Hi, our dealers keep asking for a chair that does continuous passive motion of the shoulder: the patient sits, and the machine slowly lifts the arm sideways and swings it forward and back. It goes to rehab clinics and on loan to people's homes, several hours a day, about 300 a year. It has to take patients up to 150 kg and an arm of 5 kg, left or right. We need 45 to 100 degrees of sideways lift, and a swing from 20 degrees back to 90 forward. Stiff shoulders need 25 N m steady and 35 N m for moments on each movement, the arm's weight included. Therapists want to set the ends of the travel, and to turn the force down to 15 N m. A 60 degree sweep should take 20 seconds at most.

People differ, so the shoulder centre must adjust from 900 to 1,050 mm above the floor and from 120 to 220 mm either side of the middle, with 150 mm fore and aft. Our forearm cradle stays as it is. It wants a 13 mm square socket with a 6 mm snap hole 12 mm from the mouth, and the socket's middle 290 mm from the shoulder centre. If the power fails the arm must stay put, and the patient needs a stop in the hand that doesn't depend on software.

Dealers deliver alone by car, so keep it under 25 kg, no more than 620 mm wide at the frame, rollable, and quick to split without tools. It runs on 230 V, 60 W, class II, IP21, to IEC 60601-1. We have our own turning, milling, welding and assembly. Suppliers nearby do castings, forgings, sheet metal, tube work, plastics of all sorts, printing, extrusions, gears, springs, rubber, upholstery, plating, painting and electronics.

# The design

**What the shoulder asks of the machine**

The lift axis and the swing axis must cross in the shoulder, or the cradle drags on the arm. With the cradle's socket 290 mm from that point, its lever is 286 mm about the lift axis and 275 mm about the swing axis. A 5 kg arm needs 5 × 9.81 × 0.286 = 14 N m. The stiff joint, at 25 and 35 N m, therefore sizes the drives.

The supports have a harder case. With the arm fully forward, the load hangs 525 mm ahead of the link: 5 × 9.81 × 0.525 = 26 N m, or about 31 with the machine's own parts.

**Two drives around the shoulder, none beside it**

A linear actuator under the arm would need 35 / 0.1 = 350 N at a 100 mm lever, and 92 mm of stroke for 55 degrees. Its anchor would have to follow every change of height and side, so it loses.

Instead, the lift drive sits behind the shoulder with its axis pointing forward through it. A link rises from its shaft and carries a bar forward over the patient. The swing drive sits on that bar above the shoulder, with its axis along the link. Its arm tube drops to the cradle socket.

**Holding the arm without a brake**

A 36 mm planetary gear motor gives 3 N m at 16 rpm. A 12:1 spur stage would bring that to about 34 N m, but nothing in it is sure to hold the arm, so it would need a brake. A single-start worm on a 24-tooth wheel has a lead angle of 4.9 degrees, below the 5.7 degrees of a friction of 0.10, so it should hold.

It pays in efficiency, estimated at 39%: 3 × 24 × 0.39 = 28 N m, and 4.3 N m for moments gives 40. Speed is 16 × 6 / 24 = 4 degrees a second. The worm is hardened and ground, the wheel throated bronze, bought as a matched set.

The wheel sits on a hexagon of a hollow shaft in two 20 mm needle bearings. A square stud enters the shaft and a star knob draws it home. The swing drive's 10 mm square sees 4.8 × 40,000 / 10³ = 192 MPa of shear at peak, so the studs are 42CrMo4.

**Changing shoulders**

Each hollow shaft has the same seat at both ends, so a drive can be turned over. Its post stands in a 12 × 17 mm socket, which cannot swivel as a round one would. The cross slide has a socket at each end, one per shoulder. The arm tube is bent in three places and cannot be turned over, so the right shoulder needs a mirrored exchange arm.

**Finding the shoulder: three slides**

Height runs on an 80 × 40 mm aluminium profile that is both column and guide. Acetal gliders in its side grooves span 234 mm, and 126 mm at full height, where the forward moment makes a couple of about 31 / 0.126 = 246 N. A wing screw clamps a brass block in the groove. Loosened, it would drop drives and arm by up to 193 mm, so a constant-force spring must carry the slide's weight. It would throw up a slide without drives and doesn't balance a patient's arm, so a label beside the wing says to keep it tight while the drives are off or an arm lies in the cradle.

For side shift, a single round rod would turn under that moment. Two 15 mm rods on 60 mm centres run in four bushes, and a sprung plunger drops into holes 8.2 mm apart. The rods' 11.9 mm square pegs stand in solid steel bars. The swing drive's rated torque bends the upper peg with an estimated 36 N m; 36,000 / 257 mm³ = 140 MPa.

For depth, the bar slides in a square sleeve on the link, with 0.1 mm of play, under a wing screw.

**A frame that rolls and splits**

Two bent loops of 28 × 2 mm tube carry four cross tubes and a solid spine. Four 40 × 10 mm arms hold the seat: an even share of 375 N at 130 mm gives 49 N m, or 73 MPa. The pairs stand 157 mm apart, and the pan's front end lies 263 mm ahead of the rear pair. All 1,500 N there would put 750 × 263 / 157 = 1,256 N on each front arm, or 245 MPa.

The 100 mm wheels sit inside the loops to save width. They hang 1.2 mm above the floor, so the chair stands on its glides until it is tipped. The loops lean over the wheels, and an 8 mm collar on each axle keeps the tyre clear of the tube.

The column's bracket has a sleeve that slides on a 38 × 19 mm tongue of the frame, and two star knobs hold it. With them out, the column comes off rearward with slides, drives and control box.

**Limits, force and the stop**

Two sliders on each drive set the ends of travel, and a sensor geared to the worm reads the angle. Comparators block the motor at the sliders without software, and steel pins stop the joint 3 degrees beyond its range.

A dial per drive limits motor current from 0.21 to 0.86 A, for 10 to 40 N m. The controller is to turn back at nine tenths of the setting. The hand switch has two poles: one in the motor supply, the other holding on a transistor in series. Either stops both motors.

An eight-core coiled cord runs from each drive to the control box behind the column, and none passes through a joint. In the box a class II medical supply delivers 24 V, and the mains leads keep to their own corner.

**Making 300 a year**

The seat is large and hollow, so it is rotation-moulded in HDPE with 3.5 mm skins and filled with rigid foam. Drive covers and control box repeat well enough for injection moulds, with draft and walls of about 2.5 mm. Small caps and the lever are printed in PA12.

The gear cases hold close bores for shaft, worm and motor plate. Castings would need those machined anyway, so they are milled from solid. The sockets for the posts and the bar's sleeve are broached after their bosses are welded in, so that this heat cannot spoil the fit.

**Assembly and service**

Frame, socket bars, link and arm are welded and coated first. Rails enter the column from below, then come head, rods and socket bars. In each drive the sensor gear and the wheel go in first, and the worm is screwed in between them. Both covers come off for service. The worm set is changed when a yearly check finds 0.4 mm of backlash, or 1.3 degrees at the joint.

**Check against the brief**

- Range (45 to 100, and 20 back to 90 forward): met, 40 to 110 degrees of lift, and 30 back to 100 forward.
- Settable ends: two sliders on each drive; turning back at them is to be tested with the firmware.
- Arm of 5 kg, left or right: to be tested. Its weight takes 14 of the 28 N m, and the right shoulder needs the exchange arm.
- Sweep: met, 60 degrees in 60 / 4 = 15 s, of the 20 allowed.
- Torque: 28 and 40 N m by calculation, to be tested, since worm friction is assumed. The dial's 10 N m meets the low setting on the same condition. The lift's peak is missed even with the arm at the side: at 45 degrees the bar and the swing motor alone take (0.52 × 0.112 + 0.41 × 0.2) × 9.81 = 1.4 N m, which leaves 0.9 × 40 - 1.4 = 34.6 of the 35. All moving parts together take an estimated 4 N m, so the lift's steady 25 is missed too, at 28 - 4 = 24. Their exact moment must be worked out, for the swing as well, and a stronger lift motor or a balancing spring fitted.
- Lift torque with the arm forward: missed, steady and peak. The lever to the lift axis is then only 91 mm, so 40 N m on a blocked hand makes 440 N and twists the link with 230 N m, or 305 MPa of shear. It would yield, and no software fault may bend the link over a patient. A circuit on the swing sensor therefore caps the lift motor's current: 0.86 A up to 30 degrees forward, then evenly less, down to 0.21 A or 10 N m from 90 degrees on. That keeps the load on the link to about 60 N m all the way, as at 70 degrees: 20 / 0.164 × 0.489 = 60. As the controller turns back at nine tenths, 35 N m are there up to 32 degrees forward, and 25 up to 54, less what the machine's own parts take. The circuit is to be tested on the first board, and the firmware, which must follow the lowered limit, is still to be written. Are these torques enough for the buyer, with 0.9 × 10 = 9 N m left from 90 degrees on, since the full 40 need supports for 230 N m instead of 10 / 0.091 × 0.525 = 58?
- Shoulder position (900 to 1,050, 120 to 220 and 150 mm): met, 884 to 1,077 mm high, 78 to 234 mm to the left and 82 to 238 mm to the right in steps of 8.2 mm, 173 mm in depth. At full height only the last 8 mm of the long gliders stay in the column.
- Safe height setting: missed. With the wing loosened, nothing carries the slide with its drives and arm, about 7.5 kg. The spring must pull 7.5 × 9.81 = 74 N over 193 mm. Its type, place and fixings are still to be worked out, since the head comes down onto the column's cap, the control box stands behind the column and the seat leans close in front.
- Cradle: met, 13 mm socket, 289 mm from the shoulder, with the 6 mm snap hole 12 mm from its mouth.
- Holding without power: to be tested warm and greased, as the margin in friction is small. If the worm slips, the arm's 14 N m turn the 369:1 gear motor with no more than 14 / 24 = 0.6 N m, so the arm sinks slowly rather than falls. Should it sink in that test, each motor needs a brake before release, and with it a longer drive housing and a cord with more cores, as both are full.
- Stop without software: to be tested on the first board; each of the two poles is to cut both motors.
- Patient of 150 kg: missed at the front seat arms if the whole weight comes on the pan's front end, as S355 of their 10 mm breaks at 470 MPa, and 470 / 245 = 1.9 of the 2.5 asked. They must be thicker, unless the feet are shown to take enough. The rest is to be tested. The highest stress there, at a floor glide's hole, is estimated at 192 MPa of the loop's 355. IEC 60601-1 asks at least 2.5 against breaking and S235 would give 360 / 192 = 1.9, so the loops are S355: 510 / 192 = 2.7, though it is harder to bend. That passes by less than a tenth on an estimate, so the stress at the hole must be measured, and a trial must show that S355 takes the loop's 42 mm bends.
- Mass: to be weighed. The parts add up to about 24 kg without the exchange arm. The slide's spring, thicker seat arms and the stronger lift motor or balancing spring come on top, and brakes if the arm sinks.
- Width: met, 548 mm of the 620.
- Rolling and splitting: met, with two knobs and no tools.
- Supply: met, 230 V, class II. Both motors at their limit take 2 × 0.86 × 24 = 41 of the 60 W, which leaves 19 for the electronics and losses. IEC 60601-1 is to be tested.
- IP21: to be tested. The box's top laps over a lip and has no seal at that seam, and each drive has an open slot for its sliders.
- Several hours a day: to be tested, because the wear life of the bronze wheel and of the motors' brushes is not worked out.

The model below has neither the spring nor the label beside the wing yet. Both guard the patient and so hold up the release, as do the front seat arms and the tests of the current limit, of the loops and of holding without power.

design.py (build123d, millimetres) builds the pieces and their assembly, and ends with product, the parts list, where each made piece names the folder of its shop programs. Its other words: bodies: what moves as one, the first standing still; joins: how the copies of a body hold; joints: a tree, each at 0 in the pose drawn; stops: copies that meet at the end of a range; loops: pins that close a linkage; couples: gears, screws, belts and cables; springs: their two ends; cables: drawn only; order: each copy with the way it comes from, and how far; show: about six seconds of the product at work; along: threaded on before the wire is fixed; in_place: wound, tied or threaded where it sits; carries: the load of its use; yearly: how many are made in a year; spec: the ratings, loads, sizes and flows of such a product; drives: what moves each axis; tools: tool points with their payload. Part 1 of 4:

FILE: design.py
"""The patient faces +y."""
import functools
import math
from typing import NamedTuple

from build123d import *

SIDES = (-1, 1)
PX, PY, PZ, NX, NY, NZ = (1, 0, 0), (0, 1, 0), (0, 0, 1), (-1, 0, 0), (0, -1, 0), (0, 0, -1)
UP, DOWN = (Align.CENTER, Align.CENTER, Align.MIN), (Align.CENTER, Align.CENTER, Align.MAX)
PITCH = {3: 0.5, 4: 0.7, 5: 0.8, 6: 1}  # ISO metric coarse threads
CLEAR = {3: 3.4, 4: 4.5, 5: 5.5, 6: 6.6}  # ISO 273 clearance holes
SINK = 2.24  # ISO 10642 head, in diameters
DRAFT = 1


class Hole(NamedTuple):
    at: tuple
    along: tuple
    d: float
    depth: float
    thread: float = 0  # tapped depth
    sink: float = 0  # countersink diameter
    ream: bool = False


def sin(degrees):
    return math.sin(math.radians(degrees))


def cos(degrees):
    return math.cos(math.radians(degrees))


def tan(degrees):
    return math.tan(math.radians(degrees))


def facing(at, way, x=None):
    """The place of a copy whose z axis points along way."""
    return Plane(origin=at, z_dir=way, x_dir=x).location


# ---------------------------------------------------------------- frame
TUBE_D, TUBE_WALL, LOOP_R = 28, 2, 42
LOOP_X, LOOP_Z, LOOP_LEAN, LOOP_TOE = 256, 24, 9.8, 2
LOOP_H, LOOP_HEEL, LOOP_KNEE = 340, -188, 64
LOOP_FRONT, LOOP_SEAM = 485, 280  # front leg and butt weld
LOOP_PATH = [(0, LOOP_SEAM + 0.25, LOOP_H), (0, LOOP_FRONT, LOOP_H), (0, LOOP_FRONT, 0), (0, LOOP_HEEL, 0), (0, LOOP_KNEE, LOOP_H), (0, LOOP_SEAM - 0.25, LOOP_H)]
LOOP_AT = {s: Pos(s * LOOP_X, 0, LOOP_Z) * Rot(0, 0, s * LOOP_TOE) * Rot(0, -s * LOOP_LEAN, 0) for s in SIDES}
CROSS_Z = LOOP_Z + LOOP_H * cos(LOOP_LEAN)
CROSS_Y = 150
FRONT_CROSS_Y = 405
COPE_R = TUBE_D / 2 + 0.05
COPE_CUT = 7.5  # a coped tube ends this far from its mate's axis, so its ears keep their wall
SOCKET_X, SOCKET_BORE, SOCKET_H, SOCKET_FLOOR = 60, 20, 35, 4  # the column's two sockets in the rear cross tube
SOCKET_TOP = CROSS_Z + TUBE_D / 2 + 1
SPINE_W, SPINE_H = 40, 20  # a solid flat that carries the seat arms
# The column's bracket slides off rearward, under the seat: its sleeve runs on a tongue of the frame, and the two knobs draw it down
BRACKET_TUBE, BRACKET_TUBE_Y = (45, 25, 2, 3), (75, 130)  # width, height, wall, corner; its ends
FRAME_TONGUE_L, FRAME_TONGUE_EDGE = 72, 2  # from the cross tube's axis
FRAME_TONGUE_W, FRAME_TONGUE_H, FRAME_TONGUE_PLAY = 38, 19, 0.8  # play under the roof, for both coats, the raw bore with corners of R2, and the welding jig
FRAME_TONGUE_UP = SOCKET_TOP - BRACKET_TUBE[2] - FRAME_TONGUE_PLAY - FRAME_TONGUE_H / 2 - CROSS_Z
SEAT_ARM_L, SEAT_ARM_W, SEAT_ARM_T, SEAT_ARM_RISE, SEAT_ARM_HOLE = 143, 40, 10, 9.5, 130
SEAT_ARM_Y = (203, 360)
SEAT_ARM_AT = [Pos(s * SPINE_W / 2, y, CROSS_Z + 1) * Rot(0, 0, 90 - s * 90) * Rot(0, -SEAT_ARM_RISE, 0) for y in SEAT_ARM_Y for s in SIDES]
WHEEL_D, WHEEL_W, WHEEL_HUB, AXLE_D = 100, 32, 36, 12
AXLE_COLLAR = 8  # holds the upright wheel clear of the loop, which leans in over it
AXLE_TURN = 20  # the axle sits this far below the rearmost point of the heel bend
AXLE_ON_LOOP = (0, LOOP_HEEL + LOOP_R / math.tan(math.atan2(LOOP_H, LOOP_KNEE - LOOP_HEEL) / 2) - LOOP_R * cos(AXLE_TURN), LOOP_R * (1 - sin(AXLE_TURN)))
AXLE_OFF = 15.6  # tube centre to the axle's collar
AXLE_AT = {s: facing((LOOP_AT[s] * Pos(AXLE_ON_LOOP)).position - Vector(s * AXLE_OFF, 0, 0), (-s, 0, 0)) for s in SIDES}
AXLE_END = AXLE_COLLAR + WHEEL_HUB + 0.6
GLIDE_Y, GLIDE_PEG = (-72, 420), 6
GLIDE_AT = [Pos((LOOP_AT[s] * Pos(0, y, 0)).position) * Rot(0, 0, s * LOOP_TOE) for s in SIDES for y in GLIDE_Y]


def loop_x(y):
    """Half the width between the two top tubes."""
    return LOOP_X - LOOP_H * sin(LOOP_LEAN) / cos(LOOP_TOE) - y * tan(LOOP_TOE)


def loop_holes(side):
    back = LOOP_AT[side].inverse()
    places = [(AXLE_AT[side], AXLE_D, AXLE_OFF - 4)] + [(at * Pos(0, 0, -TUBE_D / 2) * Rot(180, 0, 0), GLIDE_PEG, 7) for at in GLIDE_AT if at.position.X * side > 0]
    return [Hole(tuple((back * at).position), tuple(-(back * at).z_axis.direction), d, depth) for at, d, depth in places]


SOCKET_PROFILE = [(CLEAR[6] / 2, -SOCKET_H), (TUBE_D / 2 - 0.8, -SOCKET_H), (TUBE_D / 2, 0.8 - SOCKET_H), (TUBE_D / 2, -0.5), (TUBE_D / 2 - 0.5, 0),
                  (SOCKET_BORE / 2 + 0.8, 0), (SOCKET_BORE / 2, -0.8), (SOCKET_BORE / 2, SOCKET_FLOOR - SOCKET_H), (CLEAR[6] / 2, SOCKET_FLOOR - SOCKET_H)]
AXLE_PROFILE = [(0, -9), (5.4, -9), (5.9, -8.5), (5.9, 0), (9, 0), (9, AXLE_COLLAR), (5.9, AXLE_COLLAR), (5.9, AXLE_END - 0.5), (5.4, AXLE_END), (0, AXLE_END)]
AXLE_HOLES = [Hole((0, 0, AXLE_END), NZ, 6, 16, 13)]
SEAT_ARM_HOLES = [Hole((SEAT_ARM_HOLE, 0, 0), NZ, CLEAR[6], SEAT_ARM_T + 2)]

# ---------------------------------------------------------------- seat: a double-walled shell, filled with rigid foam that backs its skins
SEAT_R, SEAT_WALL = 11, 3.5  # half its thickness, and each wall
SEAT_TOP, SEAT_RECLINE = (54, 803), 13  # y and z where its middle surface begins
SEAT_RUNS = [(371, 0), (107, 80), (250, 0), (59, -28)]  # length and turn: back, hollow, pan, front edge
SEAT_L = sum(run for run, _ in SEAT_RUNS)
# along the middle line, half the width, depth of the dish
SEAT_ROWS = [(0, 145, 12), (70, 161, 15), (130, 175, 19), (195, 190, 21), (260, 207, 23), (325, 223, 27), (375, 231, 32), (425, 232, 36), (490, 228, 38), (600, 224, 32), (700, 220, 22), (SEAT_L, 216, 14)]
SEAT_CORNER, SEAT_LIP = 46, 0.92
SEAT_POLE, SEAT_RINGS = 540, [k / 20 for k in range(1, 20)]  # its skin is lofted round a flat of the pan
SEAT_AT = Pos(0, 250, 550) * Rot(-30, 0, 0)  # the piece lies as in its mould
SEAT_BOSS_R, SEAT_BOSS_FLARE, SEAT_BOSS_H = 12, 36, (19, 25)
RIVET_NUT_D, RIVET_NUT_HEAD, BUCKLE_NUT_D, BUCKLE_NUT_HEAD = 9, 1.5, 6, 0.8
BUCKLE_SPOT, BUCKLE_TURN = (0.645, 54), 33  # share of the half width, and place along the middle line

# ---------------------------------------------------------------- column
COLUMN_W, COLUMN_D, COLUMN_L, COLUMN_Z, COLUMN_R = 80, 40, 320, 393, 3
COLUMN_Y, COLUMN_TOP = COLUMN_D / 2, COLUMN_Z + COLUMN_L
GROOVE_X, GROOVE_W, GROOVE_LIP, GROOVE_ROOM, GROOVE_DEEP, CORE_D = 20, 8, 4.5, 20, 12.25, 6.8  # stock profile 8 (I-type), grooves on 40 mm centres
GROOVE_SIDE = 7.5  # from this depth its flanks close in at 45 degrees
CAP_H, FOOT_H, PEG_D, PEG_L = 5, 40, 6.3, 12
CAP_SCREW_Z = (COLUMN_Z + PEG_L / 2, COLUMN_TOP - PEG_L / 2)  # set screws in the side grooves hold the caps' pegs
FOOT_SCREW_L, STOP_SCREW_L = 6, 8  # the upper pair stands out into the groove: the gliders pass over it, and the clamp block stops at it
CAP_NOTCH = (9, 17)  # depth and width; the long gliders rise through the top cap
BRACKET_T, BRACKET_R, BRACKET_W, BRACKET_LUG, BRACKET_HEEL, BRACKET_TOP = 10, 20, 64, 9, 22, 478
BRACKET_SCREWS = [(s * GROOVE_X, z) for z in (418, 463) for s in SIDES]
BRACKET_HOLES = [Hole((s * SOCKET_X, CROSS_Y - COLUMN_D, BRACKET_T), NZ, 6, BRACKET_T + 3, BRACKET_T + 3) for s in SIDES] + [Hole((x, BRACKET_T, z - SOCKET_TOP), NY, 7, BRACKET_T) for x, z in BRACKET_SCREWS]
COLUMN_STUD = SOCKET_H + BRACKET_T
BOX_SCREW_Z = (510, 596)
STRIP_L = 110
COLUMN_HOLES = [Hole((s * GROOVE_X, COLUMN_D / 2 - GROOVE_DEEP, z - COLUMN_Z), NY, CLEAR[4], COLUMN_D - 2 * GROOVE_DEEP + 1) for z in BOX_SCREW_Z for s in SIDES]
CAP_SCREW_HOLES = [Hole((s * (COLUMN_W / 2 - GROOVE_DEEP), 0, z - COLUMN_Z), (-s, 0, 0), 6, 8, 8) for z in CAP_SCREW_Z for s in SIDES]
STRIP_HALF = [(0, 0.6), (4.4, 0.6), (4.6, 0.45), (4.6, 0), (3.9, 0), (3.9, -GROOVE_LIP - 0.05), (4.6, -GROOVE_LIP - 0.05), (4.6, -GROOVE_LIP - 0.6), (3.6, -GROOVE_LIP - 2.5), (2.9, -GROOVE_LIP - 2.5), (2.9, -0.5), (0, -0.5)]

# ---------------------------------------------------------------- carriage
SLIDE_Y, ROD_D, ROD_Z, ROD_L = 14, 15, (820.5, 880.5), 276
HEAD_W, HEAD_D, HEAD_Z, HEAD_TOP = 81, 28, 802, 900
RAIL_T, RAIL_D, RAIL_R, RAIL_TOP = 16, 36, 2, 903
RAIL_Z = 478
RAIL_X = (HEAD_W + RAIL_T) / 2
RAIL_PEGS, RAIL_PEG_D = (-10, 10), 5
BUSH_D, BUSH_L, BUSH_SEAT, ROD_CLEAR = 17, 12, 12.5, 15.8
HEAD_SCREW_Z = (840, 861)
HEAD_KEY, HEAD_KEY_T, KEYWAY_R = 24, 1.5, 5.2  # a key along each end of the head lies in its rail, and keeps the four bushes in line
KEYWAY = (HEAD_KEY + 0.06, HEAD_KEY_T + 0.2, HEAD_Z - KEYWAY_R)  # width, depth, lower end
# Each rail has a short glider at its foot and a long one above the clamp: they span 234, and 126 at full height
GLIDER_L, GLIDER_W, GLIDER_NECK, GLIDER_T, GLIDER_H, GLIDER_SCREWS = 30, 15.6, 7.7, 3.2, 8.5, (-8, 8)
LONG_GLIDER_L, LONG_GLIDER_SCREWS = 116, (-50, 0, 50)
GLIDER_Z, LONG_GLIDER_Z = RAIL_Z + GLIDER_L / 2, COLUMN_TOP - 1 - LONG_GLIDER_L / 2
GLIDER_HOLES, LONG_GLIDER_HOLES = ([Hole((x, 0, GLIDER_H), NZ, CLEAR[4], GLIDER_H + 1, sink=4 * SINK) for x in row] for row in (GLIDER_SCREWS, LONG_GLIDER_SCREWS))
GLIDER_SCREW_Z = [GLIDER_Z + x for x in GLIDER_SCREWS] + [LONG_GLIDER_Z + x for x in LONG_GLIDER_SCREWS]
CLAMP_Z, SLOT_NUT_L, SLOT_NUT_NECK, SHIM_T = 587, 16, 2.5, (HEAD_W - COLUMN_W) / 2
CLAMP_BLOCK, CLAMP_PIN, CLAMP_NECK = (-19, 8), -14, 0.8  # its ends and its guide pin along the groove
CLAMP_H, CLAMP_W = 11, 13
CLAMP_T = CLAMP_H - GROOVE_LIP - SHIM_T
CLAMP_HOLES = [Hole((0, 0, CLAMP_H), NZ, 6, CLAMP_H + 2, CLAMP_H + 2), Hole((CLAMP_PIN, 0, CLAMP_H), NZ, 4.1, CLAMP_H)]
HOLDER_T, HOLDER_D, HOLDER_WALL, HOLDER_Z, HOLDER_L, HOLDER_Y = 30, 40, 2.5, 514, 60, 23
HOLDER_SCREW_Y, HOLDER_SCREW_Z = 22, (521, 533)
HOLDER_X = -RAIL_X - RAIL_T / 2 - HOLDER_T / 2
HOLDER_HOLES = [hole for z in HOLDER_SCREW_Z for hole in (
    Hole((-HOLDER_T / 2, HOLDER_SCREW_Y - HOLDER_Y, z - HOLDER_Z), PX, 7, 5),
    Hole((HOLDER_T / 2 - HOLDER_WALL, HOLDER_SCREW_Y - HOLDER_Y, z - HOLDER_Z), PX, CLEAR[3], 4, sink=3 * SINK))]
LEVER_X, LEVER_Z, LEVER_W, LEVER_LUG_W, LEVER_SWING = -2, 893.5, 21, 10, 11.3
LEVER_OUTLINE = [(-34, 13.4), (-34, 15.6), (-30, 17.6), (35, 9.4), (35, 6.5), (8, 6.5), (-10, 10)]
LEVER_LUG = [(-14, 12), (-14, 0.6), (-3.6, -1), (-1.5, -3.3), (2, -3.3), (4.2, -1), (4.2, 8)]
LEVER_SPRING_X, SPRING_D, SPRING_WIRE, SPRING_TOP = -9.5, 6, 0.8, 11.5
LEVER_POCKET, LEVER_POCKET_R, HEAD_EDGE = (-17, 7.5, 11, 889.7), 2.2, 1.5  # from, to, width, floor
DETENT_X, DETENT_PITCH, DETENTS, DETENT_D, DETENT_DEEP = 22, 8.2, 24, 5, 4.5
# The detent is a plunger in a reamed hole, so the head takes its side load; it hangs in a keyhole of the lever
PLUNGER_D, PLUNGER_TIP, PLUNGER_NECK, PLUNGER_CAP, PLUNGER_GROOVE, PLUNGER_BITE = 6, 4.8, 3.4, 2, 3, 4
LEVER_WEB, KEYHOLE = 1.8, (17.5, 26.8)
PLUNGER_Z = HEAD_TOP + LEVER_WEB
PLUNGER_L = PLUNGER_Z - ROD_Z[1] - ROD_D / 2 + PLUNGER_BITE
PLUNGER_R = PLUNGER_D / 2 - 0.03
PLUNGER_PROFILE = [(0, -PLUNGER_L), (PLUNGER_TIP / 2 - 0.5, -PLUNGER_L), (PLUNGER_TIP / 2, 0.5 - PLUNGER_L), (PLUNGER_TIP / 2, PLUNGER_BITE + 0.3 - PLUNGER_L), (PLUNGER_R, PLUNGER_BITE + 0.9 - PLUNGER_L),
                   (PLUNGER_R, -PLUNGER_GROOVE), (PLUNGER_NECK / 2, -PLUNGER_GROOVE), (PLUNGER_NECK / 2, 0), (PLUNGER_R, 0), (PLUNGER_R, PLUNGER_CAP - 0.4), (PLUNGER_R - 0.4, PLUNGER_CAP), (0, PLUNGER_CAP)]
PIVOT_D, PIVOT_L = 4, 24
HEAD_END = HEAD_W / 2 + HEAD_KEY_T
HEAD_HOLES = ([Hole((HEAD_END, 0, z - HEAD_TOP), NX, ROD_D + 1, 2 * HEAD_END + 1) for z in ROD_Z]
              + [Hole((s * HEAD_END, 0, z - HEAD_TOP), (-s, 0, 0), 6, 21, 18) for s in SIDES for z in HEAD_SCREW_Z]
              + [Hole((LEVER_X, HEAD_D / 2, LEVER_Z - HEAD_TOP), NY, PIVOT_D, PIVOT_L + 1), Hole((DETENT_X, 0, 0), NZ, PLUNGER_D, 15, ream=True)])


def rail_holes(side):
    """In a rail's own frame the rods lie on y = 0, and the lower end on z = 0."""
    out, inward, outward = side * RAIL_T / 2, (-side, 0, 0), (side, 0, 0)
    holes = [Hole((out, 0, z - RAIL_Z), inward, ROD_CLEAR, RAIL_T + 1) for z in ROD_Z]
    holes += [Hole((out, 0, z - RAIL_Z), inward, CLEAR[6], RAIL_T + 1, sink=6 * SINK) for z in HEAD_SCREW_Z]
    holes += [Hole((-out, COLUMN_Y - SLIDE_Y, z - RAIL_Z), outward, 4, 12, 10) for z in GLIDER_SCREW_Z]
    holes += [Hole((0, y, RAIL_TOP - RAIL_Z), NZ, RAIL_PEG_D, 9) for y in RAIL_PEGS]
    if side > 0:
        return holes + [Hole((out, COLUMN_Y - SLIDE_Y, CLAMP_Z - RAIL_Z), inward, CLEAR[6], RAIL_T + 1), Hole((-out, COLUMN_Y - SLIDE_Y, CLAMP_Z + CLAMP_PIN - RAIL_Z), outward, 4, 10, ream=True)]
    return holes + [Hole((out, HOLDER_SCREW_Y - SLIDE_Y, z - RAIL_Z), inward, 3, 11, 9) for z in HOLDER_SCREW_Z]


# ---------------------------------------------------------------- cross slide
BOX_TUBE, BOX_STOCK = (15, 20, 1.5, 2), 2  # the three sockets: width, depth, wall, corner; their bores are broached after welding
BOX_W, BOX_D, BOX_WALL, _ = BOX_TUBE
BAR_Z, BAR_TOP, BAR_LEFT = 805, 926, -65.5
BAR_X = (BAR_LEFT, BAR_LEFT + ROD_L + BOX_W)
ROD_X = BAR_LEFT + BOX_W / 2
# The socket bars are solid below the post, and the rods' square pegs bear in them over the whole width
# Drive B's rated 28 N m bend the upper peg with 36 N m, or 140 MPa in 42CrMo4; drive A's give 95 MPa in the bar beside the hole
ROD_SQUARE, ROD_CORNER, ROD_ROOT, ROD_PEG_L, ROD_R = 12, 1.5, 0.5, 14.8, ROD_D / 2 - 0.03
SOCKET_DEEP, SOCKET_CORNER, SOCKET_SQUARE = 36.5, 4, 27  # the post's socket is milled with these corners, and a blind broach squares them so deep
ROD_PEG = ROD_SQUARE - 0.1
ROD_HALF = [(0, -ROD_PEG_L), (ROD_SQUARE / 2 - 0.5, -ROD_PEG_L), (ROD_R, 0.8 - ROD_PEG_L)]
ROD_PROFILE = ROD_HALF + [(r, ROD_L - z) for r, z in ROD_HALF[::-1]]
ROD_HOLES = [Hole((0, 0, -ROD_PEG_L), PZ, 5, 17, 14), Hole((0, 0, ROD_L + ROD_PEG_L), NZ, 5, 17, 14)]
ROD_DETENTS = [Hole((ROD_D / 2, 0, DETENT_X - ROD_X + k * DETENT_PITCH), NX, DETENT_D, DETENT_DEEP) for k in range(DETENTS)]
ROD_TICK = (1, 0.25)  # width and depth of the scale's mark at each detent
ROD_WASHER_T = 3.5
ROD_WASHER_PROFILE = [(2.75, 0), (8, 0), (8, 2.5), (7, ROD_WASHER_T), (5 * SINK / 2, ROD_WASHER_T), (2.75, ROD_WASHER_T + 2.75 - 5 * SINK / 2)]
WING_DOWN, BOSS_H, WING_STUD = 31, 4.6, 8  # wing screw below a socket's mouth
WING_TIP, DIMPLE_D = 3, 5.6  # its blunt 90 degree point seats in a dimple of the post
BOSS_PROFILE = [(0, -BOX_WALL + 0.2), (3.95, -BOX_WALL + 0.2), (3.95, 0), (5.5, 0), (5.5, BOSS_H - 1.1), (5, BOSS_H - 0.6), (0, BOSS_H - 0.6)]
BOSS_HOLES = [Hole((0, 0, BOSS_H - 0.6), NZ, 6, 9, 9)]
BOSS_HOLE_D, POST_PLAY = 8, 0.1
SOCKET_BAR_HOLES = [Hole((0, -BOX_D / 2, -WING_DOWN), PY, BOSS_HOLE_D, 2)]
HANDLE_D, HANDLE_R, HANDLE_Y, HANDLE_Z, HANDLE_RISE = 12, 14, -61, 863, 28
HANDLE_REACH = (SLIDE_Y - BOX_D / 2 - HANDLE_Y) / cos(HANDLE_RISE)
HANDLE_L = (ROD_L + BOX_W) / 2 - 0.5  # the two halves meet inside the grip
GRIP_X, GRIP_L, GRIP_D, GRIP_END_D, GRIP_TAPER = 88.5, 184, 30, 24, 52


def handle_path(side):
    """Flat, with the corner at the origin; the leg is cut back on the slant."""
    return [(-side * HANDLE_L, 0, 0), (0, 0, 0), (0, HANDLE_REACH + 5, 0)]


# ---------------------------------------------------------------- drive; its shaft is the z axis, and the link comes from +z
DRIVE_IN, DRIVE_OUT, DRIVE_TOP, DRIVE_STEP, DRIVE_END = 25, -67.5, 25, -36, -145
DRIVE_HALF, DRIVE_CORNER, DRIVE_EDGE, WALL = 19, 7, 3.5, 2.5
BULGE_W, BULGE_HALF, BULGE_R = 40, 23.5, 15
SHAFT_HOLE_D = 23.5
COVER_SCREWS = [(-58, -28.5), (15.7, -28)]
KNOB_SIDE_SCREWS = COVER_SCREWS + [(16.5, 16.5), (-42, 16.5)]
LEG_SCREW = (-58.5, -136)
SLOT_Y, SLOT_W = (-129, -38), 3
TICK_STEP, TICK_W, TICK_DEEP, TICK_L = 5, 0.7, 0.3, (8, 5.5)  # degrees between two ticks; each drive's scale spreads its own range over the sliders' travel
CORD_X, CORD_HOLE_D = -48, 6.5
# Worm and wheel are a matched set from a gear maker, who finishes their ends, bore and sector to order: a case-hardened, ground worm on a hobbed, throated wheel of CuAl10Ni.
# By ISO 14521 its flanks see 590 MPa at 28 N m and 705 at 40, where this bronze bears 870; its roots see 77 MPa of shear at 40 N m, and bear 128.
# At 0.015 m/s wear, not pitting, ends its life: the closed case holds 15 g of EP grease with MoS2, and the set is changed when the yearly check finds 0.4 of backlash
MODULE, WHEEL_TEETH, WHEEL_FACE, WORM_D, BACKLASH = 1.5, 24, 11.6, 17.5, 0.14  # axial module
WHEEL_PITCH_R, WORM_LEAD, LEAD_ANGLE = MODULE * WHEEL_TEETH / 2, math.pi * MODULE, math.degrees(math.atan(MODULE / WORM_D))
WORM_X = -WHEEL_PITCH_R - WORM_D / 2
WORM_TIP, WORM_ROOT, WORM_HALF = WORM_D / 2 + MODULE, WORM_D / 2 - 1.25 * MODULE, 10
WORM_GAP = WORM_LEAD / 2 - 2.5 * MODULE * tan(20)  # width of the groove at its root
WORM_TOP, WORM_END, WORM_FLAT, JOURNAL_D = 21, -28.3, -21.4, 7.97
RELIEF_W, RELIEF_D = 0.8, 7.6  # lets the grinding wheel run out at each shoulder
WHEEL_R, THROAT_R, ROOT_FILLET = 20, WORM_D / 2 - MODULE, MODULE / 4
# The teeth fill a sector, whose ends meet stop pins just beyond the joint's range
ABDUCTION, ABDUCTION_RANGE, ANTEVERSION_RANGE, OVERRUN = 54.5, (40, 110), (-30, 100), 3
WHEEL_GAPS, WHEEL_BACK_R, WHEEL_CORNER, STOP_R, STOP_D, STOP_L, STOP_FOOT = 13, 16, 2, 18.3, 4, 24, -13
STOP_HALF = math.degrees(math.asin(STOP_D / 2 / STOP_R))
SECTOR_HALF = 180 - STOP_HALF - OVERRUN - (ANTEVERSION_RANGE[1] - ANTEVERSION_RANGE[0]) / 2
HEX_TURN = 180 + sum(ANTEVERSION_RANGE) / 2  # from the shaft's square to its hexagon
SECTOR_TURN = (HEX_TURN - 60, HEX_TURN)  # from the square to the middle of the sector, in drives A and B
STOP_ANGLES = ([90 - a + SECTOR_TURN[0] + s * (OVERRUN + SECTOR_HALF + STOP_HALF) for a, s in zip(ABDUCTION_RANGE[::-1], SIDES)], [0])
STOP_PINS = [[(STOP_R * cos(a), STOP_R * sin(a)) for a in angles] for angles in STOP_ANGLES]
# HK2010 needle bearings, 8.2 kN static each, see 3 kN at the rated torque; they run on the hardened shaft
SHAFT_D, SHAFT_HALF, SHAFT_HEX, SHAFT_COLLAR, BEARING_D, BEARING_W = 20, 19.5, 21, 24, 26, 10
BEARING_SEAT, SHAFT_SEAT, WHEEL_HEX = BEARING_D - 0.03, SHAFT_D - 0.01, SHAFT_HEX - 0.04  # R7, h6, and a press
WHEEL_WASHER, BEARING_FLOAT = (20.1, 32, 0.5), 0.1  # a thrust washer at each face of the wheel, and the shaft's end play
WHEEL_FLOOR = WHEEL_FACE / 2 + WHEEL_WASHER[2]
BEARING_Z = WHEEL_FLOOR + BEARING_FLOAT
# Each shaft has the same seat at both ends, so a drive turns over for the other shoulder. The link's stud, which also carries drive B, is the larger
STUD_D, TONGUE_D, STUD_SQUARE, SQUARE_CORNER = (16, 15), (15, 13), (12, 10), (1.5, 0.8)  # in drives A and B: round, turned tongue, its flats, and the corners of the shaft's square
STUD_SEAT, SQUARE_HALF, TONGUE_L, STUD_ROOT = 8, 6, 30, 1  # a stud seats on a cone; its flats run out with a radius, clear of the shaft's square
THRUST_D, THRUST_W, WORM_BUSH_D, WORM_BUSH_L = 16, 5, 10, 6  # F8-16M thrust bearings
THRUST_END = WORM_HALF + THRUST_W
CASE_IN, CASE_OUT, CASE_END, CASE_HALF, LID_T, CASE_R = 21.5, -62, -33, 16, 4, 5
CASE_TOP = CASE_HALF - LID_T
CASE_OUTLINE = [(CASE_OUT, CASE_IN, CASE_R), (CASE_OUT, CASE_END, 2), (CASE_IN, CASE_END, 1), (CASE_IN, CASE_IN, CASE_R)]
WHEEL_ROOM_D, PLUG_D, PLUG_PITCH, WORM_ROOM_D, LID_FLAT = 40.8, 22, 1, 21, -18
# A second wheel on the worm turns the contactless angle sensor 1.6 times as far as the joint
SENSOR_TEETH, SENSOR_FACE, SENSOR_HUB, SENSOR_HUB_L, SENSOR_SHAFT_D, SENSOR_FLAT = 15, 4, 9, 5, 4, 1.5
SENSOR_PITCH_R = MODULE * SENSOR_TEETH / cos(LEAD_ANGLE) / 2
SENSOR_X = WORM_X - WORM_D / 2 - SENSOR_PITCH_R
SENSOR_Z, SENSOR_WEB, SENSOR_D, SENSOR_L, SENSOR_BUSH, SENSOR_ROOM_D = -6.2, 1.8, 13, 9.5, 6, 26.6
LEAD_NOTCH = (CASE_OUT - 4, -3.2, SENSOR_X, 3.2, -10)  # in the case's back: two corners and floor
LID_SCREWS = [(16.5, 16.5), (-57.3, 16.5), (-57.3, -17), (-3, -27)]
PLATE_SCREWS, PLATE_T, PLATE_SPIGOT_D, PLATE_SPIGOT_L, PLATE_BORE = [(-49.5, -7), (-49.5, 7), (-9.2, -12)], 8, 18, 4, 14
MOTOR_D, MOTOR_GEAR, MOTOR_CAN, MOTOR_PILOT, MOTOR_PCD, MOTOR_SHAFT_D, MOTOR_SHAFT_L, MOTOR_FLAT = 36, 46, 50, 22, 28, 8, 11.5, 3.5
MOTOR_Y, PILOT_SEAT = CASE_END - PLATE_T, (MOTOR_PILOT + 0.04, 2.8)
MOTOR_SCREWS = [(MOTOR_PCD / 2 * cos(a), MOTOR_PCD / 2 * sin(a)) for a in range(45, 360, 90)]
WORM_FLAT_R = MOTOR_SHAFT_D / 2 - 1
COUPLING_L, COUPLING_D, D_PLAY = 15, 13, 0.04  # its D bore takes the flats of worm and motor shaft
COUPLING_Y = (WORM_FLAT + MOTOR_Y + MOTOR_FLAT - COUPLING_L) / 2  # it floats by 1.1 between their shoulders, and their ends stand 1.2 apart: no thrust reaches the motor
COUPLING_BAY = -CASE_END - THRUST_END - WORM_BUSH_L
POST_X, COLLAR_D, POST_L, POST_SQUARE = 12.5, 20, SOCKET_DEEP - 0.5, SOCKET_SQUARE - 0.5
POST_SEAT, POST_SPIGOT, POST_TIGHT = (12, 16, 3), 17.5, 0.03  # the spigot's pocket: width, height, corner
POST_SLANT = [(-POST_SEAT[0] / 2 - 1, POST_SPIGOT - 5.4), (2, POST_SPIGOT)]  # clears the wheel
POST_PIN, POST_PIN_D, POST_PIN_L = (11.5, -24), 4, 26  # a spring pin, which can be driven out again
COLLAR_END = -42
BOARD_T, LIMIT_X, LIMIT_Y, LIMIT_W = 1.6, -47, (-131, -43), 32.4
FADER_L, FADER_W, FADER_H, FADER_TRAVEL, FADER_LEVER = 75, 9, 6.5, 60, 8.5
FADER_AT = [(-92, -5), (-81, 5)]  # y and z of the two slide potentiometers
FADER_PINS, FADER_HOLE_D = [(-35.5, -1.75), (-35.5, 1.75), (35.5, -1.75)], 1.2
SLIDER_L, SLIDER_W, SLIDER_H, POINTER = 11, 9, 5.5, 4
SLIDER_Y = [(-90, -71.5), (-106, -93)]  # as set on drives A and B

WORM_PROFILE = [(0, WORM_END), (3.5, WORM_END), (JOURNAL_D / 2, WORM_END + 0.5), (JOURNAL_D / 2, -WORM_HALF), (6.6, -WORM_HALF), (WORM_TIP, 1.2 - WORM_HALF),
                (WORM_TIP, WORM_HALF - 1.2), (6.6, WORM_HALF), (JOURNAL_D / 2, WORM_HALF), (JOURNAL_D / 2, WORM_TOP - 0.5), (3.5, WORM_TOP), (0, WORM_TOP)]
SHAFT_OUTSIDE = [(SHAFT_COLLAR / 2, WHEEL_FACE / 2 - 0.5), (SHAFT_COLLAR / 2 - 1.2, WHEEL_FACE / 2), (SHAFT_SEAT / 2, WHEEL_FACE / 2), (SHAFT_SEAT / 2, SHAFT_HALF - 0.4), (SHAFT_D / 2 - 0.4, SHAFT_HALF)]
SHAFT_SIDES = [SHAFT_OUTSIDE + [(d / 2 + 0.4, SHAFT_HALF), (d / 2, SHAFT_HALF - 0.4), (d / 2, STUD_SEAT), (neck, STUD_SEAT - d / 2 + neck), (neck, SQUARE_HALF), (square / 2, SQUARE_HALF)]
               for d, tongue, square in zip(STUD_D, TONGUE_D, STUD_SQUARE) for neck in [tongue / 2 + 0.1]]
SHAFT_PROFILES = [side + [(r, -z) for r, z in side[::-1]] for side in SHAFT_SIDES]
SHAFT_SQUARES, SHAFT_RELIEF_D = [(square + 0.06, square + 0.06, r) for square, r in zip(STUD_SQUARE, SQUARE_CORNER)], SHAFT_D - 0.4
PLUG_L = CASE_IN - THRUST_END
PLUG_PROFILE = [(WORM_BUSH_D / 2, 0), (PLUG_D / 2 - 0.7, 0), (PLUG_D / 2, 0.7), (PLUG_D / 2, PLUG_L - 0.7), (PLUG_D / 2 - 0.7, PLUG_L), (WORM_BUSH_D / 2, PLUG_L)]
PLUG_HOLES = [Hole((s * 7.7, 0, PLUG_L), NZ, 2, 3) for s in SIDES]  # for a pin spanner
COUPLING_PROFILE = [(WORM_FLAT_R, 0), (COUPLING_D / 2 - 0.5, 0), (COUPLING_D / 2, 0.5), (COUPLING_D / 2, COUPLING_L - 0.5), (COUPLING_D / 2 - 0.5, COUPLING_L), (WORM_FLAT_R, COUPLING_L)]
SENSOR_GEAR_PROFILE = [(SENSOR_FLAT, -SENSOR_FACE / 2), (SENSOR_PITCH_R + MODULE, -SENSOR_FACE / 2), (SENSOR_PITCH_R + MODULE, SENSOR_FACE / 2), (SENSOR_HUB / 2, SENSOR_FACE / 2),
                       (SENSOR_HUB / 2, SENSOR_FACE / 2 + SENSOR_HUB_L - 0.4), (SENSOR_HUB / 2 - 0.4, SENSOR_FACE / 2 + SENSOR_HUB_L), (SENSOR_FLAT, SENSOR_FACE / 2 + SENSOR_HUB_L)]
FLAT_W, FLAT_H = BOX_W - 2 * BOX_WALL - POST_PLAY, BOX_D - 2 * BOX_WALL - POST_PLAY  # of the posts
COLLAR_L, POST_GROOVE, POST_KNURL = CASE_END - COLLAR_END, (2.2, 3.2), 3  # a knurled band lies above the collar's groove
POST_PROFILE = [(0, -POST_L), (5.4, -POST_L), (COLLAR_D / 2, 1.5 - POST_L), (COLLAR_D / 2, POST_GROOVE[0]), *[(COLLAR_D / 2 - 0.5, z) for z in POST_GROOVE], (COLLAR_D / 2, POST_GROOVE[1]),
                (COLLAR_D / 2, COLLAR_L + POST_SPIGOT - 1.5), (5.4, COLLAR_L + POST_SPIGOT), (0, COLLAR_L + POST_SPIGOT)]
POST_HOLES = ([Hole((POST_PIN[0] - POST_X, POST_SEAT[1] / 2 + 0.1, POST_PIN[1] - COLLAR_END), NY, POST_PIN_D, POST_SEAT[1] + 1)]
              + [Hole((0, s * FLAT_H / 2, -WING_DOWN), (0, -s, 0), 2.5, 2.5, sink=DIMPLE_D) for s in SIDES])
PLATE_OUTLINE = [(-53.5 - WORM_X, -12, 3), (-11, -15.2, 3), (-6 - WORM_X, -15.2, 3), (-6 - WORM_X, 15.2, 3), (-11, 15.2, 3), (-53.5 - WORM_X, 12, 3)]
PLATE_HOLES = ([Hole((x, y, PLATE_T), NZ, CLEAR[3], PLATE_T + 1, sink=3 * SINK) for x, y in MOTOR_SCREWS]
               + [Hole((x - WORM_X, -z, PLATE_T), NZ, CLEAR[3], PLATE_T + 1) for x, z in PLATE_SCREWS])
PLUG_LOCK = (WORM_X, CASE_IN - PLUG_L / 2, -CASE_HALF)  # a set screw locks the worm plug
CASE_HOLES = ([Hole((x, y, CASE_TOP), NZ, 3, 9, 7.5) for x, y in LID_SCREWS] + [Hole((x, y, -CASE_HALF), PZ, 3, 6, 4.5) for x, y in KNOB_SIDE_SCREWS]
              + [Hole((x, CASE_END, z), PY, 3, 11, 9.5) for x, z in PLATE_SCREWS] + [Hole((*POST_PIN, CASE_TOP), NZ, POST_PIN_D, CASE_TOP + CASE_HALF + 0.5), Hole(PLUG_LOCK, PZ, 3, 8, 6.5)]
              + [Hole((SENSOR_X, 0, SENSOR_Z + SENSOR_WEB), NZ, SENSOR_BUSH + 0.05, SENSOR_WEB + 1)]
              + [Hole((x, y, -WHEEL_FLOOR), NZ, STOP_D, -WHEEL_FLOOR - STOP_FOOT + 0.5, ream=True) for pins in STOP_PINS for x, y in pins])
LID_HOLES = [Hole((x, y, CASE_HALF), NZ, CLEAR[3], LID_T + 1, sink=3 * SINK) for x, y in LID_SCREWS] + [Hole((x, y, CASE_HALF), NZ, 3, LID_T + 2, LID_T + 2) for x, y in COVER_SCREWS]
SLEEVE_L = 10  # takes the end of the stud, under the knob
KNOB_SLEEVE_PROFILE = [(7, 0), (SHAFT_D / 2, 0), (SHAFT_D / 2, SLEEVE_L - 0.8), (SHAFT_D / 2 - 0.8, SLEEVE_L), (CLEAR[5] / 2, SLEEVE_L), (CLEAR[5] / 2, SLEEVE_L - 2.5), (7, SLEEVE_L - 2.5)]

# ---------------------------------------------------------------- link, bar and arm
A_AT = Pos(BAR_LEFT - POST_X, SLIDE_Y, BAR_TOP - COLLAR_END) * Rot(90, 0, 0)
LINK_AT = Pos(A_AT.position.X, 0, A_AT.position.Z) * Rot(0, ABDUCTION - 90, 0)  # its z runs out along the link
ARM_TUBE_D, ARM_TUBE_WALL, ARM_R = 16, 2, 32
LINK_Y, LINK_TAIL, LINK_KNEE, LINK_BEND, LINK_R = -18, -14, 112, 38, 50
LINK_WALL = 4  # the arm's 31 N m give 82 MPa at the link's root
BAR_UP, SLEEVE_Y = 158.5, (-15, 55)
SLEEVE_W, SLEEVE_STOCK, SLEEVE_BORE = 20, 3, (15, 16)  # square tube, its wall as sold, and its bore, which is broached after welding
LINK_TOP = BAR_UP - SLEEVE_W / 2
LINK_PATH = [(0, LINK_Y, LINK_TAIL), (0, LINK_Y, LINK_KNEE), (0, LINK_Y + (LINK_TOP + 7 - LINK_KNEE) * tan(LINK_BEND), LINK_TOP + 7)]
LINK_SLEEVE_HOLES = [Hole((SLEEVE_W / 2, 0, (SLEEVE_Y[1] - SLEEVE_Y[0]) / 2), NX, BOSS_HOLE_D, 4), Hole((0, SLEEVE_W / 2, 7), NY, 3, 4)]  # for the boss, and a drain for the plating bath
BAR_W, BAR_H = (size - POST_PLAY for size in SLEEVE_BORE)
STUD_Y, BAR_PAST, STUD_BODY = (-26, 232), 11.5, 19
STUD_FOOT, STUD_FOOT_L, BAR_POCKET = 11, 12.5, 13  # each stud stands with a square foot in the bar, drawn home by a screw: 100 MPa of shear at 28 N m
FOOT_FIT, FOOT_ROOT, POCKET_CORNER = STUD_FOOT - 0.04, 0.5, 1.5
BAR_TICKS = [STUD_Y[1] - 30 - 10 * k for k in range(15)]
BAR_HOLES = [Hole((0, y, -BAR_H / 2), PZ, CLEAR[6], BAR_H - BAR_POCKET + 1) for y in STUD_Y]
LINK_STUD_BODY = SLIDE_Y - LINK_Y - STUD_SEAT
# In 42CrMo4 as sold, the link's square sees 75 MPa of shear at 28 N m, and 300 MPa in all with drive A blocked and the arm forward; the bar's sees 130 and 350
LINK_STUD_EARS, LINK_SADDLE_D = 4.2, 18
STUD_R = [d / 2 - 0.03 for d in STUD_D]
STUD_CONE = [(d - tongue) / 2 for d, tongue in zip(STUD_D, TONGUE_D)]


def stud_profile(k, tail):
    """A stud's cone starts on z = 0 and its tongue points up; the flats are milled."""
    return tail + [(STUD_R[k], STUD_D[k] / 2 - STUD_R[k]), (TONGUE_D[k] / 2, STUD_CONE[k]), (TONGUE_D[k] / 2, TONGUE_L - 8), (STUD_SQUARE[k] / 2 - 1, TONGUE_L), (0, TONGUE_L)]


LINK_SADDLE = STUD_SEAT - SHAFT_HALF - 2  # a short taper eases it into the stud

LINK_STUD_PROFILE = stud_profile(0, [(0, LINK_STUD_EARS - LINK_STUD_BODY), (LINK_SADDLE_D / 2, LINK_STUD_EARS - LINK_STUD_BODY), (LINK_SADDLE_D / 2, LINK_SADDLE),
                                     (STUD_R[0], LINK_SADDLE + 2)])
BAR_STUD_PROFILE = stud_profile(1, [(0, -STUD_BODY - STUD_FOOT_L), (5, -STUD_BODY - STUD_FOOT_L), (STUD_R[1], 0.8 - STUD_BODY - STUD_FOOT_L)])
STUD_HOLES = [Hole((0, 0, TONGUE_L), NZ, 5, 14, 11)]
LINK_STUD_NOTCH = [Hole((0, LINK_SADDLE_D / 2 + 1, -LINK_STUD_BODY), NY, ARM_TUBE_D + 0.1, LINK_SADDLE_D + 2)]
BAR_STUD_HOLES = [Hole((0, 0, -STUD_BODY - STUD_FOOT_L), PZ, 6, 18, 15)]
STUD_UP = BAR_UP + BAR_H / 2 + STUD_BODY
B_AT = LINK_AT * facing((0, STUD_Y[1], STUD_UP + STUD_SEAT), NZ, PY)
DRIVES = (A_AT, B_AT)
ARM_SOCKET_L, ARM_OUT, ARM_BACK, ARM_REACH, ARM_DROP, ARM_TIP, ARM_END_W, ARM_END_L = 70, -190, -127, -271, 284, -67, 16, 42
ARM_PATH = [(POST_X, COLLAR_END - ARM_SOCKET_L, 0), (POST_X, ARM_OUT, 0), (ARM_BACK, ARM_OUT, 0), (ARM_BACK, ARM_REACH, ARM_DROP), (ARM_TIP, ARM_REACH, ARM_DROP)]
RIGHT_ARM_PATH = [(x, y, -z) for x, y, z in ARM_PATH]  # each chair has a second, mirrored arm, which goes on when the drives are turned over
ARM_SOCKET_HOLES = [Hole((0, -BOX_D / 2, -WING_DOWN), PY, BOSS_HOLE_D, 4)]
ARM_END_HOLES = [Hole((-ARM_END_W / 2, 0, ARM_END_L - 12), PX, 6, 3)]  # for the snap button of the cradle's tongue
# A spigot fills each box tube's end and reaches into the round tube: width, depth and length of its block, and its bar
SOCKET_SPIGOT, END_SPIGOT = (FLAT_W, FLAT_H, 20, COLLAR_D), (ARM_END_W - 2 * BOX_WALL - 0.2, ARM_END_W - 2 * BOX_WALL - 0.2, 10, 17)
SPIGOT_R, SPIGOT_L = ARM_TUBE_D / 2 - ARM_TUBE_WALL - 0.1, 22


def spigot_profile(length, bar):
    return [(0, -length), (5.4, -length), (bar / 2, 1.5 - length), (bar / 2, 0), (SPIGOT_R, 0), (SPIGOT_R, SPIGOT_L - 1), (SPIGOT_R - 1, SPIGOT_L), (0, SPIGOT_L)]


# ---------------------------------------------------------------- control box and hand switch
CASING_W, CASING_D, CASING_H, CASING_R, CASING_DRAFT, CASING_Z = 115, 54, 124, 5, 0.6, 491
CASING_TOP_H, DECK_Z, DECK_T = 17, 7.5, 2.4
# Switches and sockets stand sealed on plinths; the well drains through a slot in each side, and the top laps over a lip of the casing
PLINTH_H, ROCKER_PLINTH, ROCKER_RECESS, JACK_PLINTH_D = 1, (25, 19, 2.5), (21.4, 15, 0.8), 17
DRAIN, DRAIN_SILL, LAP_IN, LAP_T, LAP_H, LAP_PLAY = (12, 4), 0.3, 1.3, 1, 3, 0.15
DRAIN_Z, DRAIN_DEEP = DECK_Z + DECK_T - DRAIN_SILL + DRAIN[1] / 2, WALL + 1.5
CAP_LIP, GASKET_T, SQUEEZE = 1.2, 1, 0.8  # a splash cap's lip under its switch's rim, a socket's gasket, and the share of each that is left when fitted
MOUNT_T, MOUNT_W = 8, 78
MOUNT_Z = (BOX_SCREW_Z[0] - 7, BOX_SCREW_Z[1] + 7)
CASING_AT = Pos(0, -MOUNT_T, CASING_Z + CASING_H) * Rot(CASING_DRAFT, 0, 0) * Pos(0, -CASING_D / 2, 0)  # its seam; the wall at the column stands plumb
ROCKER_X, ROCKER_Y, ROCKER_CUT = (-1, 27.5), 2, (19.2, 13)
JACK_X, JACK_Y, JACK_D = -27, (-12, 10), 12
# In the floor, as x and y toward the rear; all that carries mains lies to the right and toward the column
INLET, INLET_D, MAINS_INLET, GLAND_D = (2, 10), 8.5, (28, 0), 12  # hand switch cord, mains cord
FUSES, FUSE_D = [(12, -13), (44, -12)], 12.5
# Two dials, flush in the left side, set the force of drives A (above) and B; a coin turns them, and each tick is 5 N m, from 10 to 40
DIAL_UP, DIAL_D, DIAL_L, DIAL_PLAY, DIAL_TICKS, DIAL_TICK_R, DIAL_STEP, DIAL_SET = (11, -11), 10, 10, 0.5, 7, (6, 8), 45, (4, 2)  # last: the ticks at which they stand
POT_X, POT_AXIS, POT_SIZE, POT_SHAFT_D, POT_FLAT, POT_SHAFT_L, DIAL_GAP = -45.5, 6.5, (9.8, 11.5, 7), 6, 1.5, 8, 2
POT_PINS, POT_HOLE_D = [(-2.5, -6), (0, -6), (2.5, -6), (-4, -1.5), (4, -1.5)], 1.2  # across, and behind its face
LUG_X, LUG_W, LUG_T, LUG_L, LUG_SCREW, INSERT_D = (-32, 32), 9, 4, 10, -5.5, 4
SUPPLY_SIZE, SUPPLY_Z, SUPPLY_HOLES = (84, 52, 24), 556, [(x, z) for x in (-33, 33) for z in (-20, 20)]
SUPPLY_Y = -MOUNT_T - WALL
STANDOFF_L, BOARD_SIZE = 5, (96, 64)
BOARD_AT = facing((0, SUPPLY_Y - SUPPLY_SIZE[2] - STANDOFF_L, SUPPLY_Z), NY, PX)
POT_AT = [BOARD_AT * facing((POT_X, y, BOARD_T + POT_AXIS), NX, PY) for y in DIAL_UP]
DIAL_TURNS = [DIAL_STEP * (DIAL_TICKS // 2 - k) for k in range(DIAL_TICKS)]
MOUNT_HOLES = ([Hole((s * GROOVE_X, z - SUPPLY_Z, MOUNT_T), NZ, 4, MOUNT_T + 2, MOUNT_T + 2) for z in BOX_SCREW_Z for s in SIDES]
               + [Hole((x, z, MOUNT_T), NZ, CLEAR[3], MOUNT_T + 1, sink=3 * SINK) for x, z in SUPPLY_HOLES])


def in_casing(at, along, d, depth, seam=CASING_AT):
    place = seam.inverse() * facing(at, along)
    return Hole(tuple(place.position), tuple(place.z_axis.direction), d, depth)


LUG_SCREW_Z = CASING_Z + CASING_H + LUG_SCREW
CASING_HOLES = ([in_casing((x, -MOUNT_T, z), NY, CLEAR[3], 4) for x, z in [(x, SUPPLY_Z + z) for x, z in SUPPLY_HOLES] + [(x, LUG_SCREW_Z) for x in LUG_X]]
                + [in_casing((-CASING_W / 2, at.position.Y, at.position.Z), PX, DIAL_D + DIAL_PLAY, WALL + 2) for at in POT_AT])
CASING_TOP_HOLES = [in_casing((x, SUPPLY_Y, LUG_SCREW_Z), NY, INSERT_D, LUG_T + 2) for x in LUG_X]
HAND_W, HAND_L, HAND_WALL, HAND_BACK, HAND_R = 34, 143, 2, 12, 2.4
HAND_FRONT = [(0, 0), (0, 12), (71, 12), (76, 14), (112, 26), (134, 26), (HAND_L, 19), (HAND_L, 0)]  # along it, and out from its seam
HAND_AT = facing((HOLDER_X, HOLDER_Y, HOLDER_Z + HOLDER_L - 72.25), NX, PZ)
HAND_SLOPE = math.degrees(math.atan2(HAND_FRONT[4][1] - HAND_FRONT[3][1], HAND_FRONT[4][0] - HAND_FRONT[3][0]))
HAND_ROCKER = Pos((HAND_FRONT[3][0] + HAND_FRONT[4][0]) / 2, 0, (HAND_FRONT[3][1] + HAND_FRONT[4][1]) / 2) * Rot(0, -HAND_SLOPE, 0)
HAND_SCREWS, HAND_CORD_Z = [(14, 0), (126, 9)], 10


# ================================================================ features
def section(points):
    """Half the section of a round piece: (radius, z)."""
    with BuildSketch(Plane.XZ, mode=Mode.PRIVATE) as half:
        Polygon(*points, align=None)
    return half.sketch


def outline(corners, plane=Plane.XY):
    """A polygon whose corners are (x, y, radius)."""
    with BuildSketch(plane, mode=Mode.PRIVATE) as shape:
        Polygon(*[c[:2] for c in corners], align=None)
        for x, y, r in corners:
            if r:
                fillet(shape.vertices().sort_by_distance((x, y, 0))[0], r)
    return shape.sketch


def drill(holes):
    """Cuts drilled, tapped and countersunk holes in the piece that is being built."""
    for h in holes:
        r, core = h.d / 2, (h.d - PITCH[h.d] * (0 < h.thread < h.depth) if h.thread else h.d) / 2
        mouth = [(h.sink / 2, 0), (r, h.sink / 2 - r)] if h.sink else [(r, 0)]
        step = [(r, h.thread), (core, h.thread)] if core < r else []
        tool = Solid.revolve(Face(Wire.make_polygon([(x, 0, z) for x, z in [(0, 0), *mouth, *step, (core, h.depth), (0, h.depth + 0.6 * core)]])), 360, Axis.Z)
        add(facing(h.at, h.along) * tool, mode=Mode.SUBTRACT)


def turned(profile, holes=()):
    with BuildPart() as piece:
        revolve(section(profile), Axis.Z)
        drill(holes)
    return piece.part


def bent(points, radius, d, wall=0):
    """Rod or tube along a line with rounded corners."""
    with BuildPart() as tube:
        with BuildLine() as path:
            FilletPolyline(*points, radius=radius)
        with BuildSketch(Plane(origin=points[0], z_dir=Vector(points[1]) - Vector(points[0]))):
            Circle(d / 2)
            if wall:
                Circle(d / 2 - wall, mode=Mode.SUBTRACT)
        sweep(path=path.wire())
    return tube.part


def box_tube(w, d, wall, r, length, holes=(), bore=None):
    """Rectangular tube from z = 0; a negative length runs down."""
    with BuildPart() as tube:
        with BuildSketch():
            RectangleRounded(w, d, r)
            RectangleRounded(*(bore or (w - 2 * wall, d - 2 * wall)), max(r - wall, 0.5), mode=Mode.SUBTRACT)
        extrude(amount=length)
        drill(holes)
    return tube.part


def flats(w, h, start, length, r=0, root=0):
    """Mills the round piece that is being built down to a rectangle with corners r, from a shoulder at z = start with the radius root."""
    with BuildPart(mode=Mode.PRIVATE) as waste:
        with BuildSketch(Plane.XY.offset(start)):
            Circle(w + h)
            RectangleRounded(w, h, r, mode=Mode.SUBTRACT) if r else Rectangle(w, h, mode=Mode.SUBTRACT)
        extrude(amount=length)
        if root:
            fillet(waste.faces().sort_by(Axis.Z)[0 if length > 0 else -1].inner_wires()[0].edges(), root)
    add(waste.part, mode=Mode.SUBTRACT)


def d_bore(d, flat):
    """The bore for a shaft with a flat on its -y side."""
    with BuildSketch(mode=Mode.PRIVATE) as bore:
        Circle((d + D_PLAY) / 2)
        with Locations((0, -flat - D_PLAY / 2)):
            Rectangle(d, d, align=(Align.CENTER, Align.MAX), mode=Mode.SUBTRACT)
    return bore.sketch


def gear_outline(module, teeth, backlash, helix=0, z=0, turn=0):
    """Involute teeth of 20 degrees, with a tooth on the x axis."""
    pitch = module * teeth / cos(helix) / 2
    pressure = math.atan(tan(20) / cos(helix))
    base, tip, root = pitch * math.cos(pressure), pitch + module, pitch - 1.25 * module

    def flank(r, middle, side):
        roll = math.acos(min(base / r, 1))
        a = middle + side * (math.pi / teeth / 2 - backlash / pitch / 2 + math.tan(pressure) - pressure - math.tan(roll) + roll)
        return Vector(r * math.cos(a), r * math.sin(a), z)

    radii = [root + (tip - root) * k / 5 for k in range(6)]
    edges = []
    for k in range(teeth):
        middle, following = (math.radians(turn) + 2 * math.pi * n / teeth for n in (k, k + 1))
        rise, fall = ([flank(r, middle, side) for r in radii] for side in SIDES)
        edges += [Edge.make_spline(rise), Edge.make_line(rise[-1], fall[-1]), Edge.make_spline(fall[::-1]), Edge.make_line(fall[0], flank(root, following, -1))]
    return Face(Wire(edges))


# ================================================================ frame
def side_loop(side):
    with BuildPart() as loop:
        add(bent(LOOP_PATH, LOOP_R, TUBE_D, TUBE_WALL))
        drill(loop_holes(side))
    return loop.part


def make_left_loop():
    return side_loop(-1)


def make_right_loop():
    return side_loop(1)


def cross_tube(ends):
    """Along x between two mates, each (x of its axis, its direction)."""
    with BuildPart() as tube:
        with BuildSketch(Plane.YZ.offset(ends[0][0] + COPE_CUT)):
            Circle(TUBE_D / 2)
            Circle(TUBE_D / 2 - TUBE_WALL, mode=Mode.SUBTRACT)
        extrude(amount=ends[1][0] - ends[0][0] - 2 * COPE_CUT)
        with Locations(*[facing((x, 0, 0), way) for x, way in ends]):
            Cylinder(COPE_R, 2 * TUBE_D, mode=Mode.SUBTRACT)
    return tube.part


OUTER_TUBE_ENDS = [(SOCKET_X, PZ), (loop_x(CROSS_Y), (-sin(LOOP_TOE), cos(LOOP_TOE), 0))]
MIDDLE_TUBE_ENDS = [(s * SOCKET_X, PZ) for s in SIDES]
FRONT_TUBE_ENDS = [(s * loop_x(FRONT_CROSS_Y), (-s * sin(LOOP_TOE), cos(LOOP_TOE), 0)) for s in SIDES]
SPINE_CUT = 10.5


def make_outer_cross_tube():
    return cross_tube(OUTER_TUBE_ENDS)


def make_middle_cross_tube():
    return cross_tube(MIDDLE_TUBE_ENDS)


def make_front_cross_tube():
    return cross_tube(FRONT_TUBE_ENDS)


def make_spine():
    span = FRONT_CROSS_Y - CROSS_Y
    with BuildPart() as spine:
        with BuildSketch(Plane.YZ.offset(SPINE_CUT)):
            Rectangle(SPINE_H, SPINE_W)
        extrude(amount=span - 2 * SPINE_CUT)
        with Locations((0, 0, 0), (span, 0, 0)):
            Cylinder(COPE_R, 2 * SPINE_W, mode=Mode.SUBTRACT)
    return spine.part


def make_frame_tongue():
    """Along x from the cross tube's axis; y is up."""
    with BuildPart() as tongue:
        with BuildSketch(Plane.YZ.offset(SPINE_CUT)):
            Rectangle(FRAME_TONGUE_H, FRAME_TONGUE_W)
        extrude(amount=FRAME_TONGUE_L - SPINE_CUT)
        chamfer(tongue.faces().sort_by(Axis.X)[-1].edges(), FRAME_TONGUE_EDGE)
        with Locations((0, -FRAME_TONGUE_UP, 0)):
            Cylinder(COPE_R, 2 * SPINE_W, mode=Mode.SUBTRACT)
    return tongue.part


def make_column_socket():
    return turned(SOCKET_PROFILE)


def make_seat_arm():
    with BuildPart() as arm:
        with BuildSketch(Plane.XZ):
            Polygon((0, 0), (SEAT_ARM_T * tan(SEAT_ARM_RISE), -SEAT_ARM_T), (SEAT_ARM_L, -SEAT_ARM_T), (SEAT_ARM_L, 0), align=None)
        extrude(amount=SEAT_ARM_W / 2, both=True)
        drill(SEAT_ARM_HOLES)
    return arm.part


def make_axle():
    return turned(AXLE_PROFILE, AXLE_HOLES)


# ================================================================ seat
def seat_row(s):
    """Half width and dish at s, on a smooth curve through the rows."""
    k = max(0, min(len(SEAT_ROWS) - 2, sum(row[0] <= s for row in SEAT_ROWS) - 1))
    before, a, b, after = (SEAT_ROWS[max(0, min(len(SEAT_ROWS) - 1, k + n))] for n in (-1, 0, 1, 2))
    step = b[0] - a[0]
    t = (s - a[0]) / step
    return [(1 + 2 * t) * (1 - t) ** 2 * a[i] + t * t * (3 - 2 * t) * b[i]
            + step * t * (1 - t) * ((1 - t) * (b[i] - before[i]) / (b[0] - before[0]) - t * (after[i] - a[i]) / (after[0] - a[0])) for i in (1, 2)]
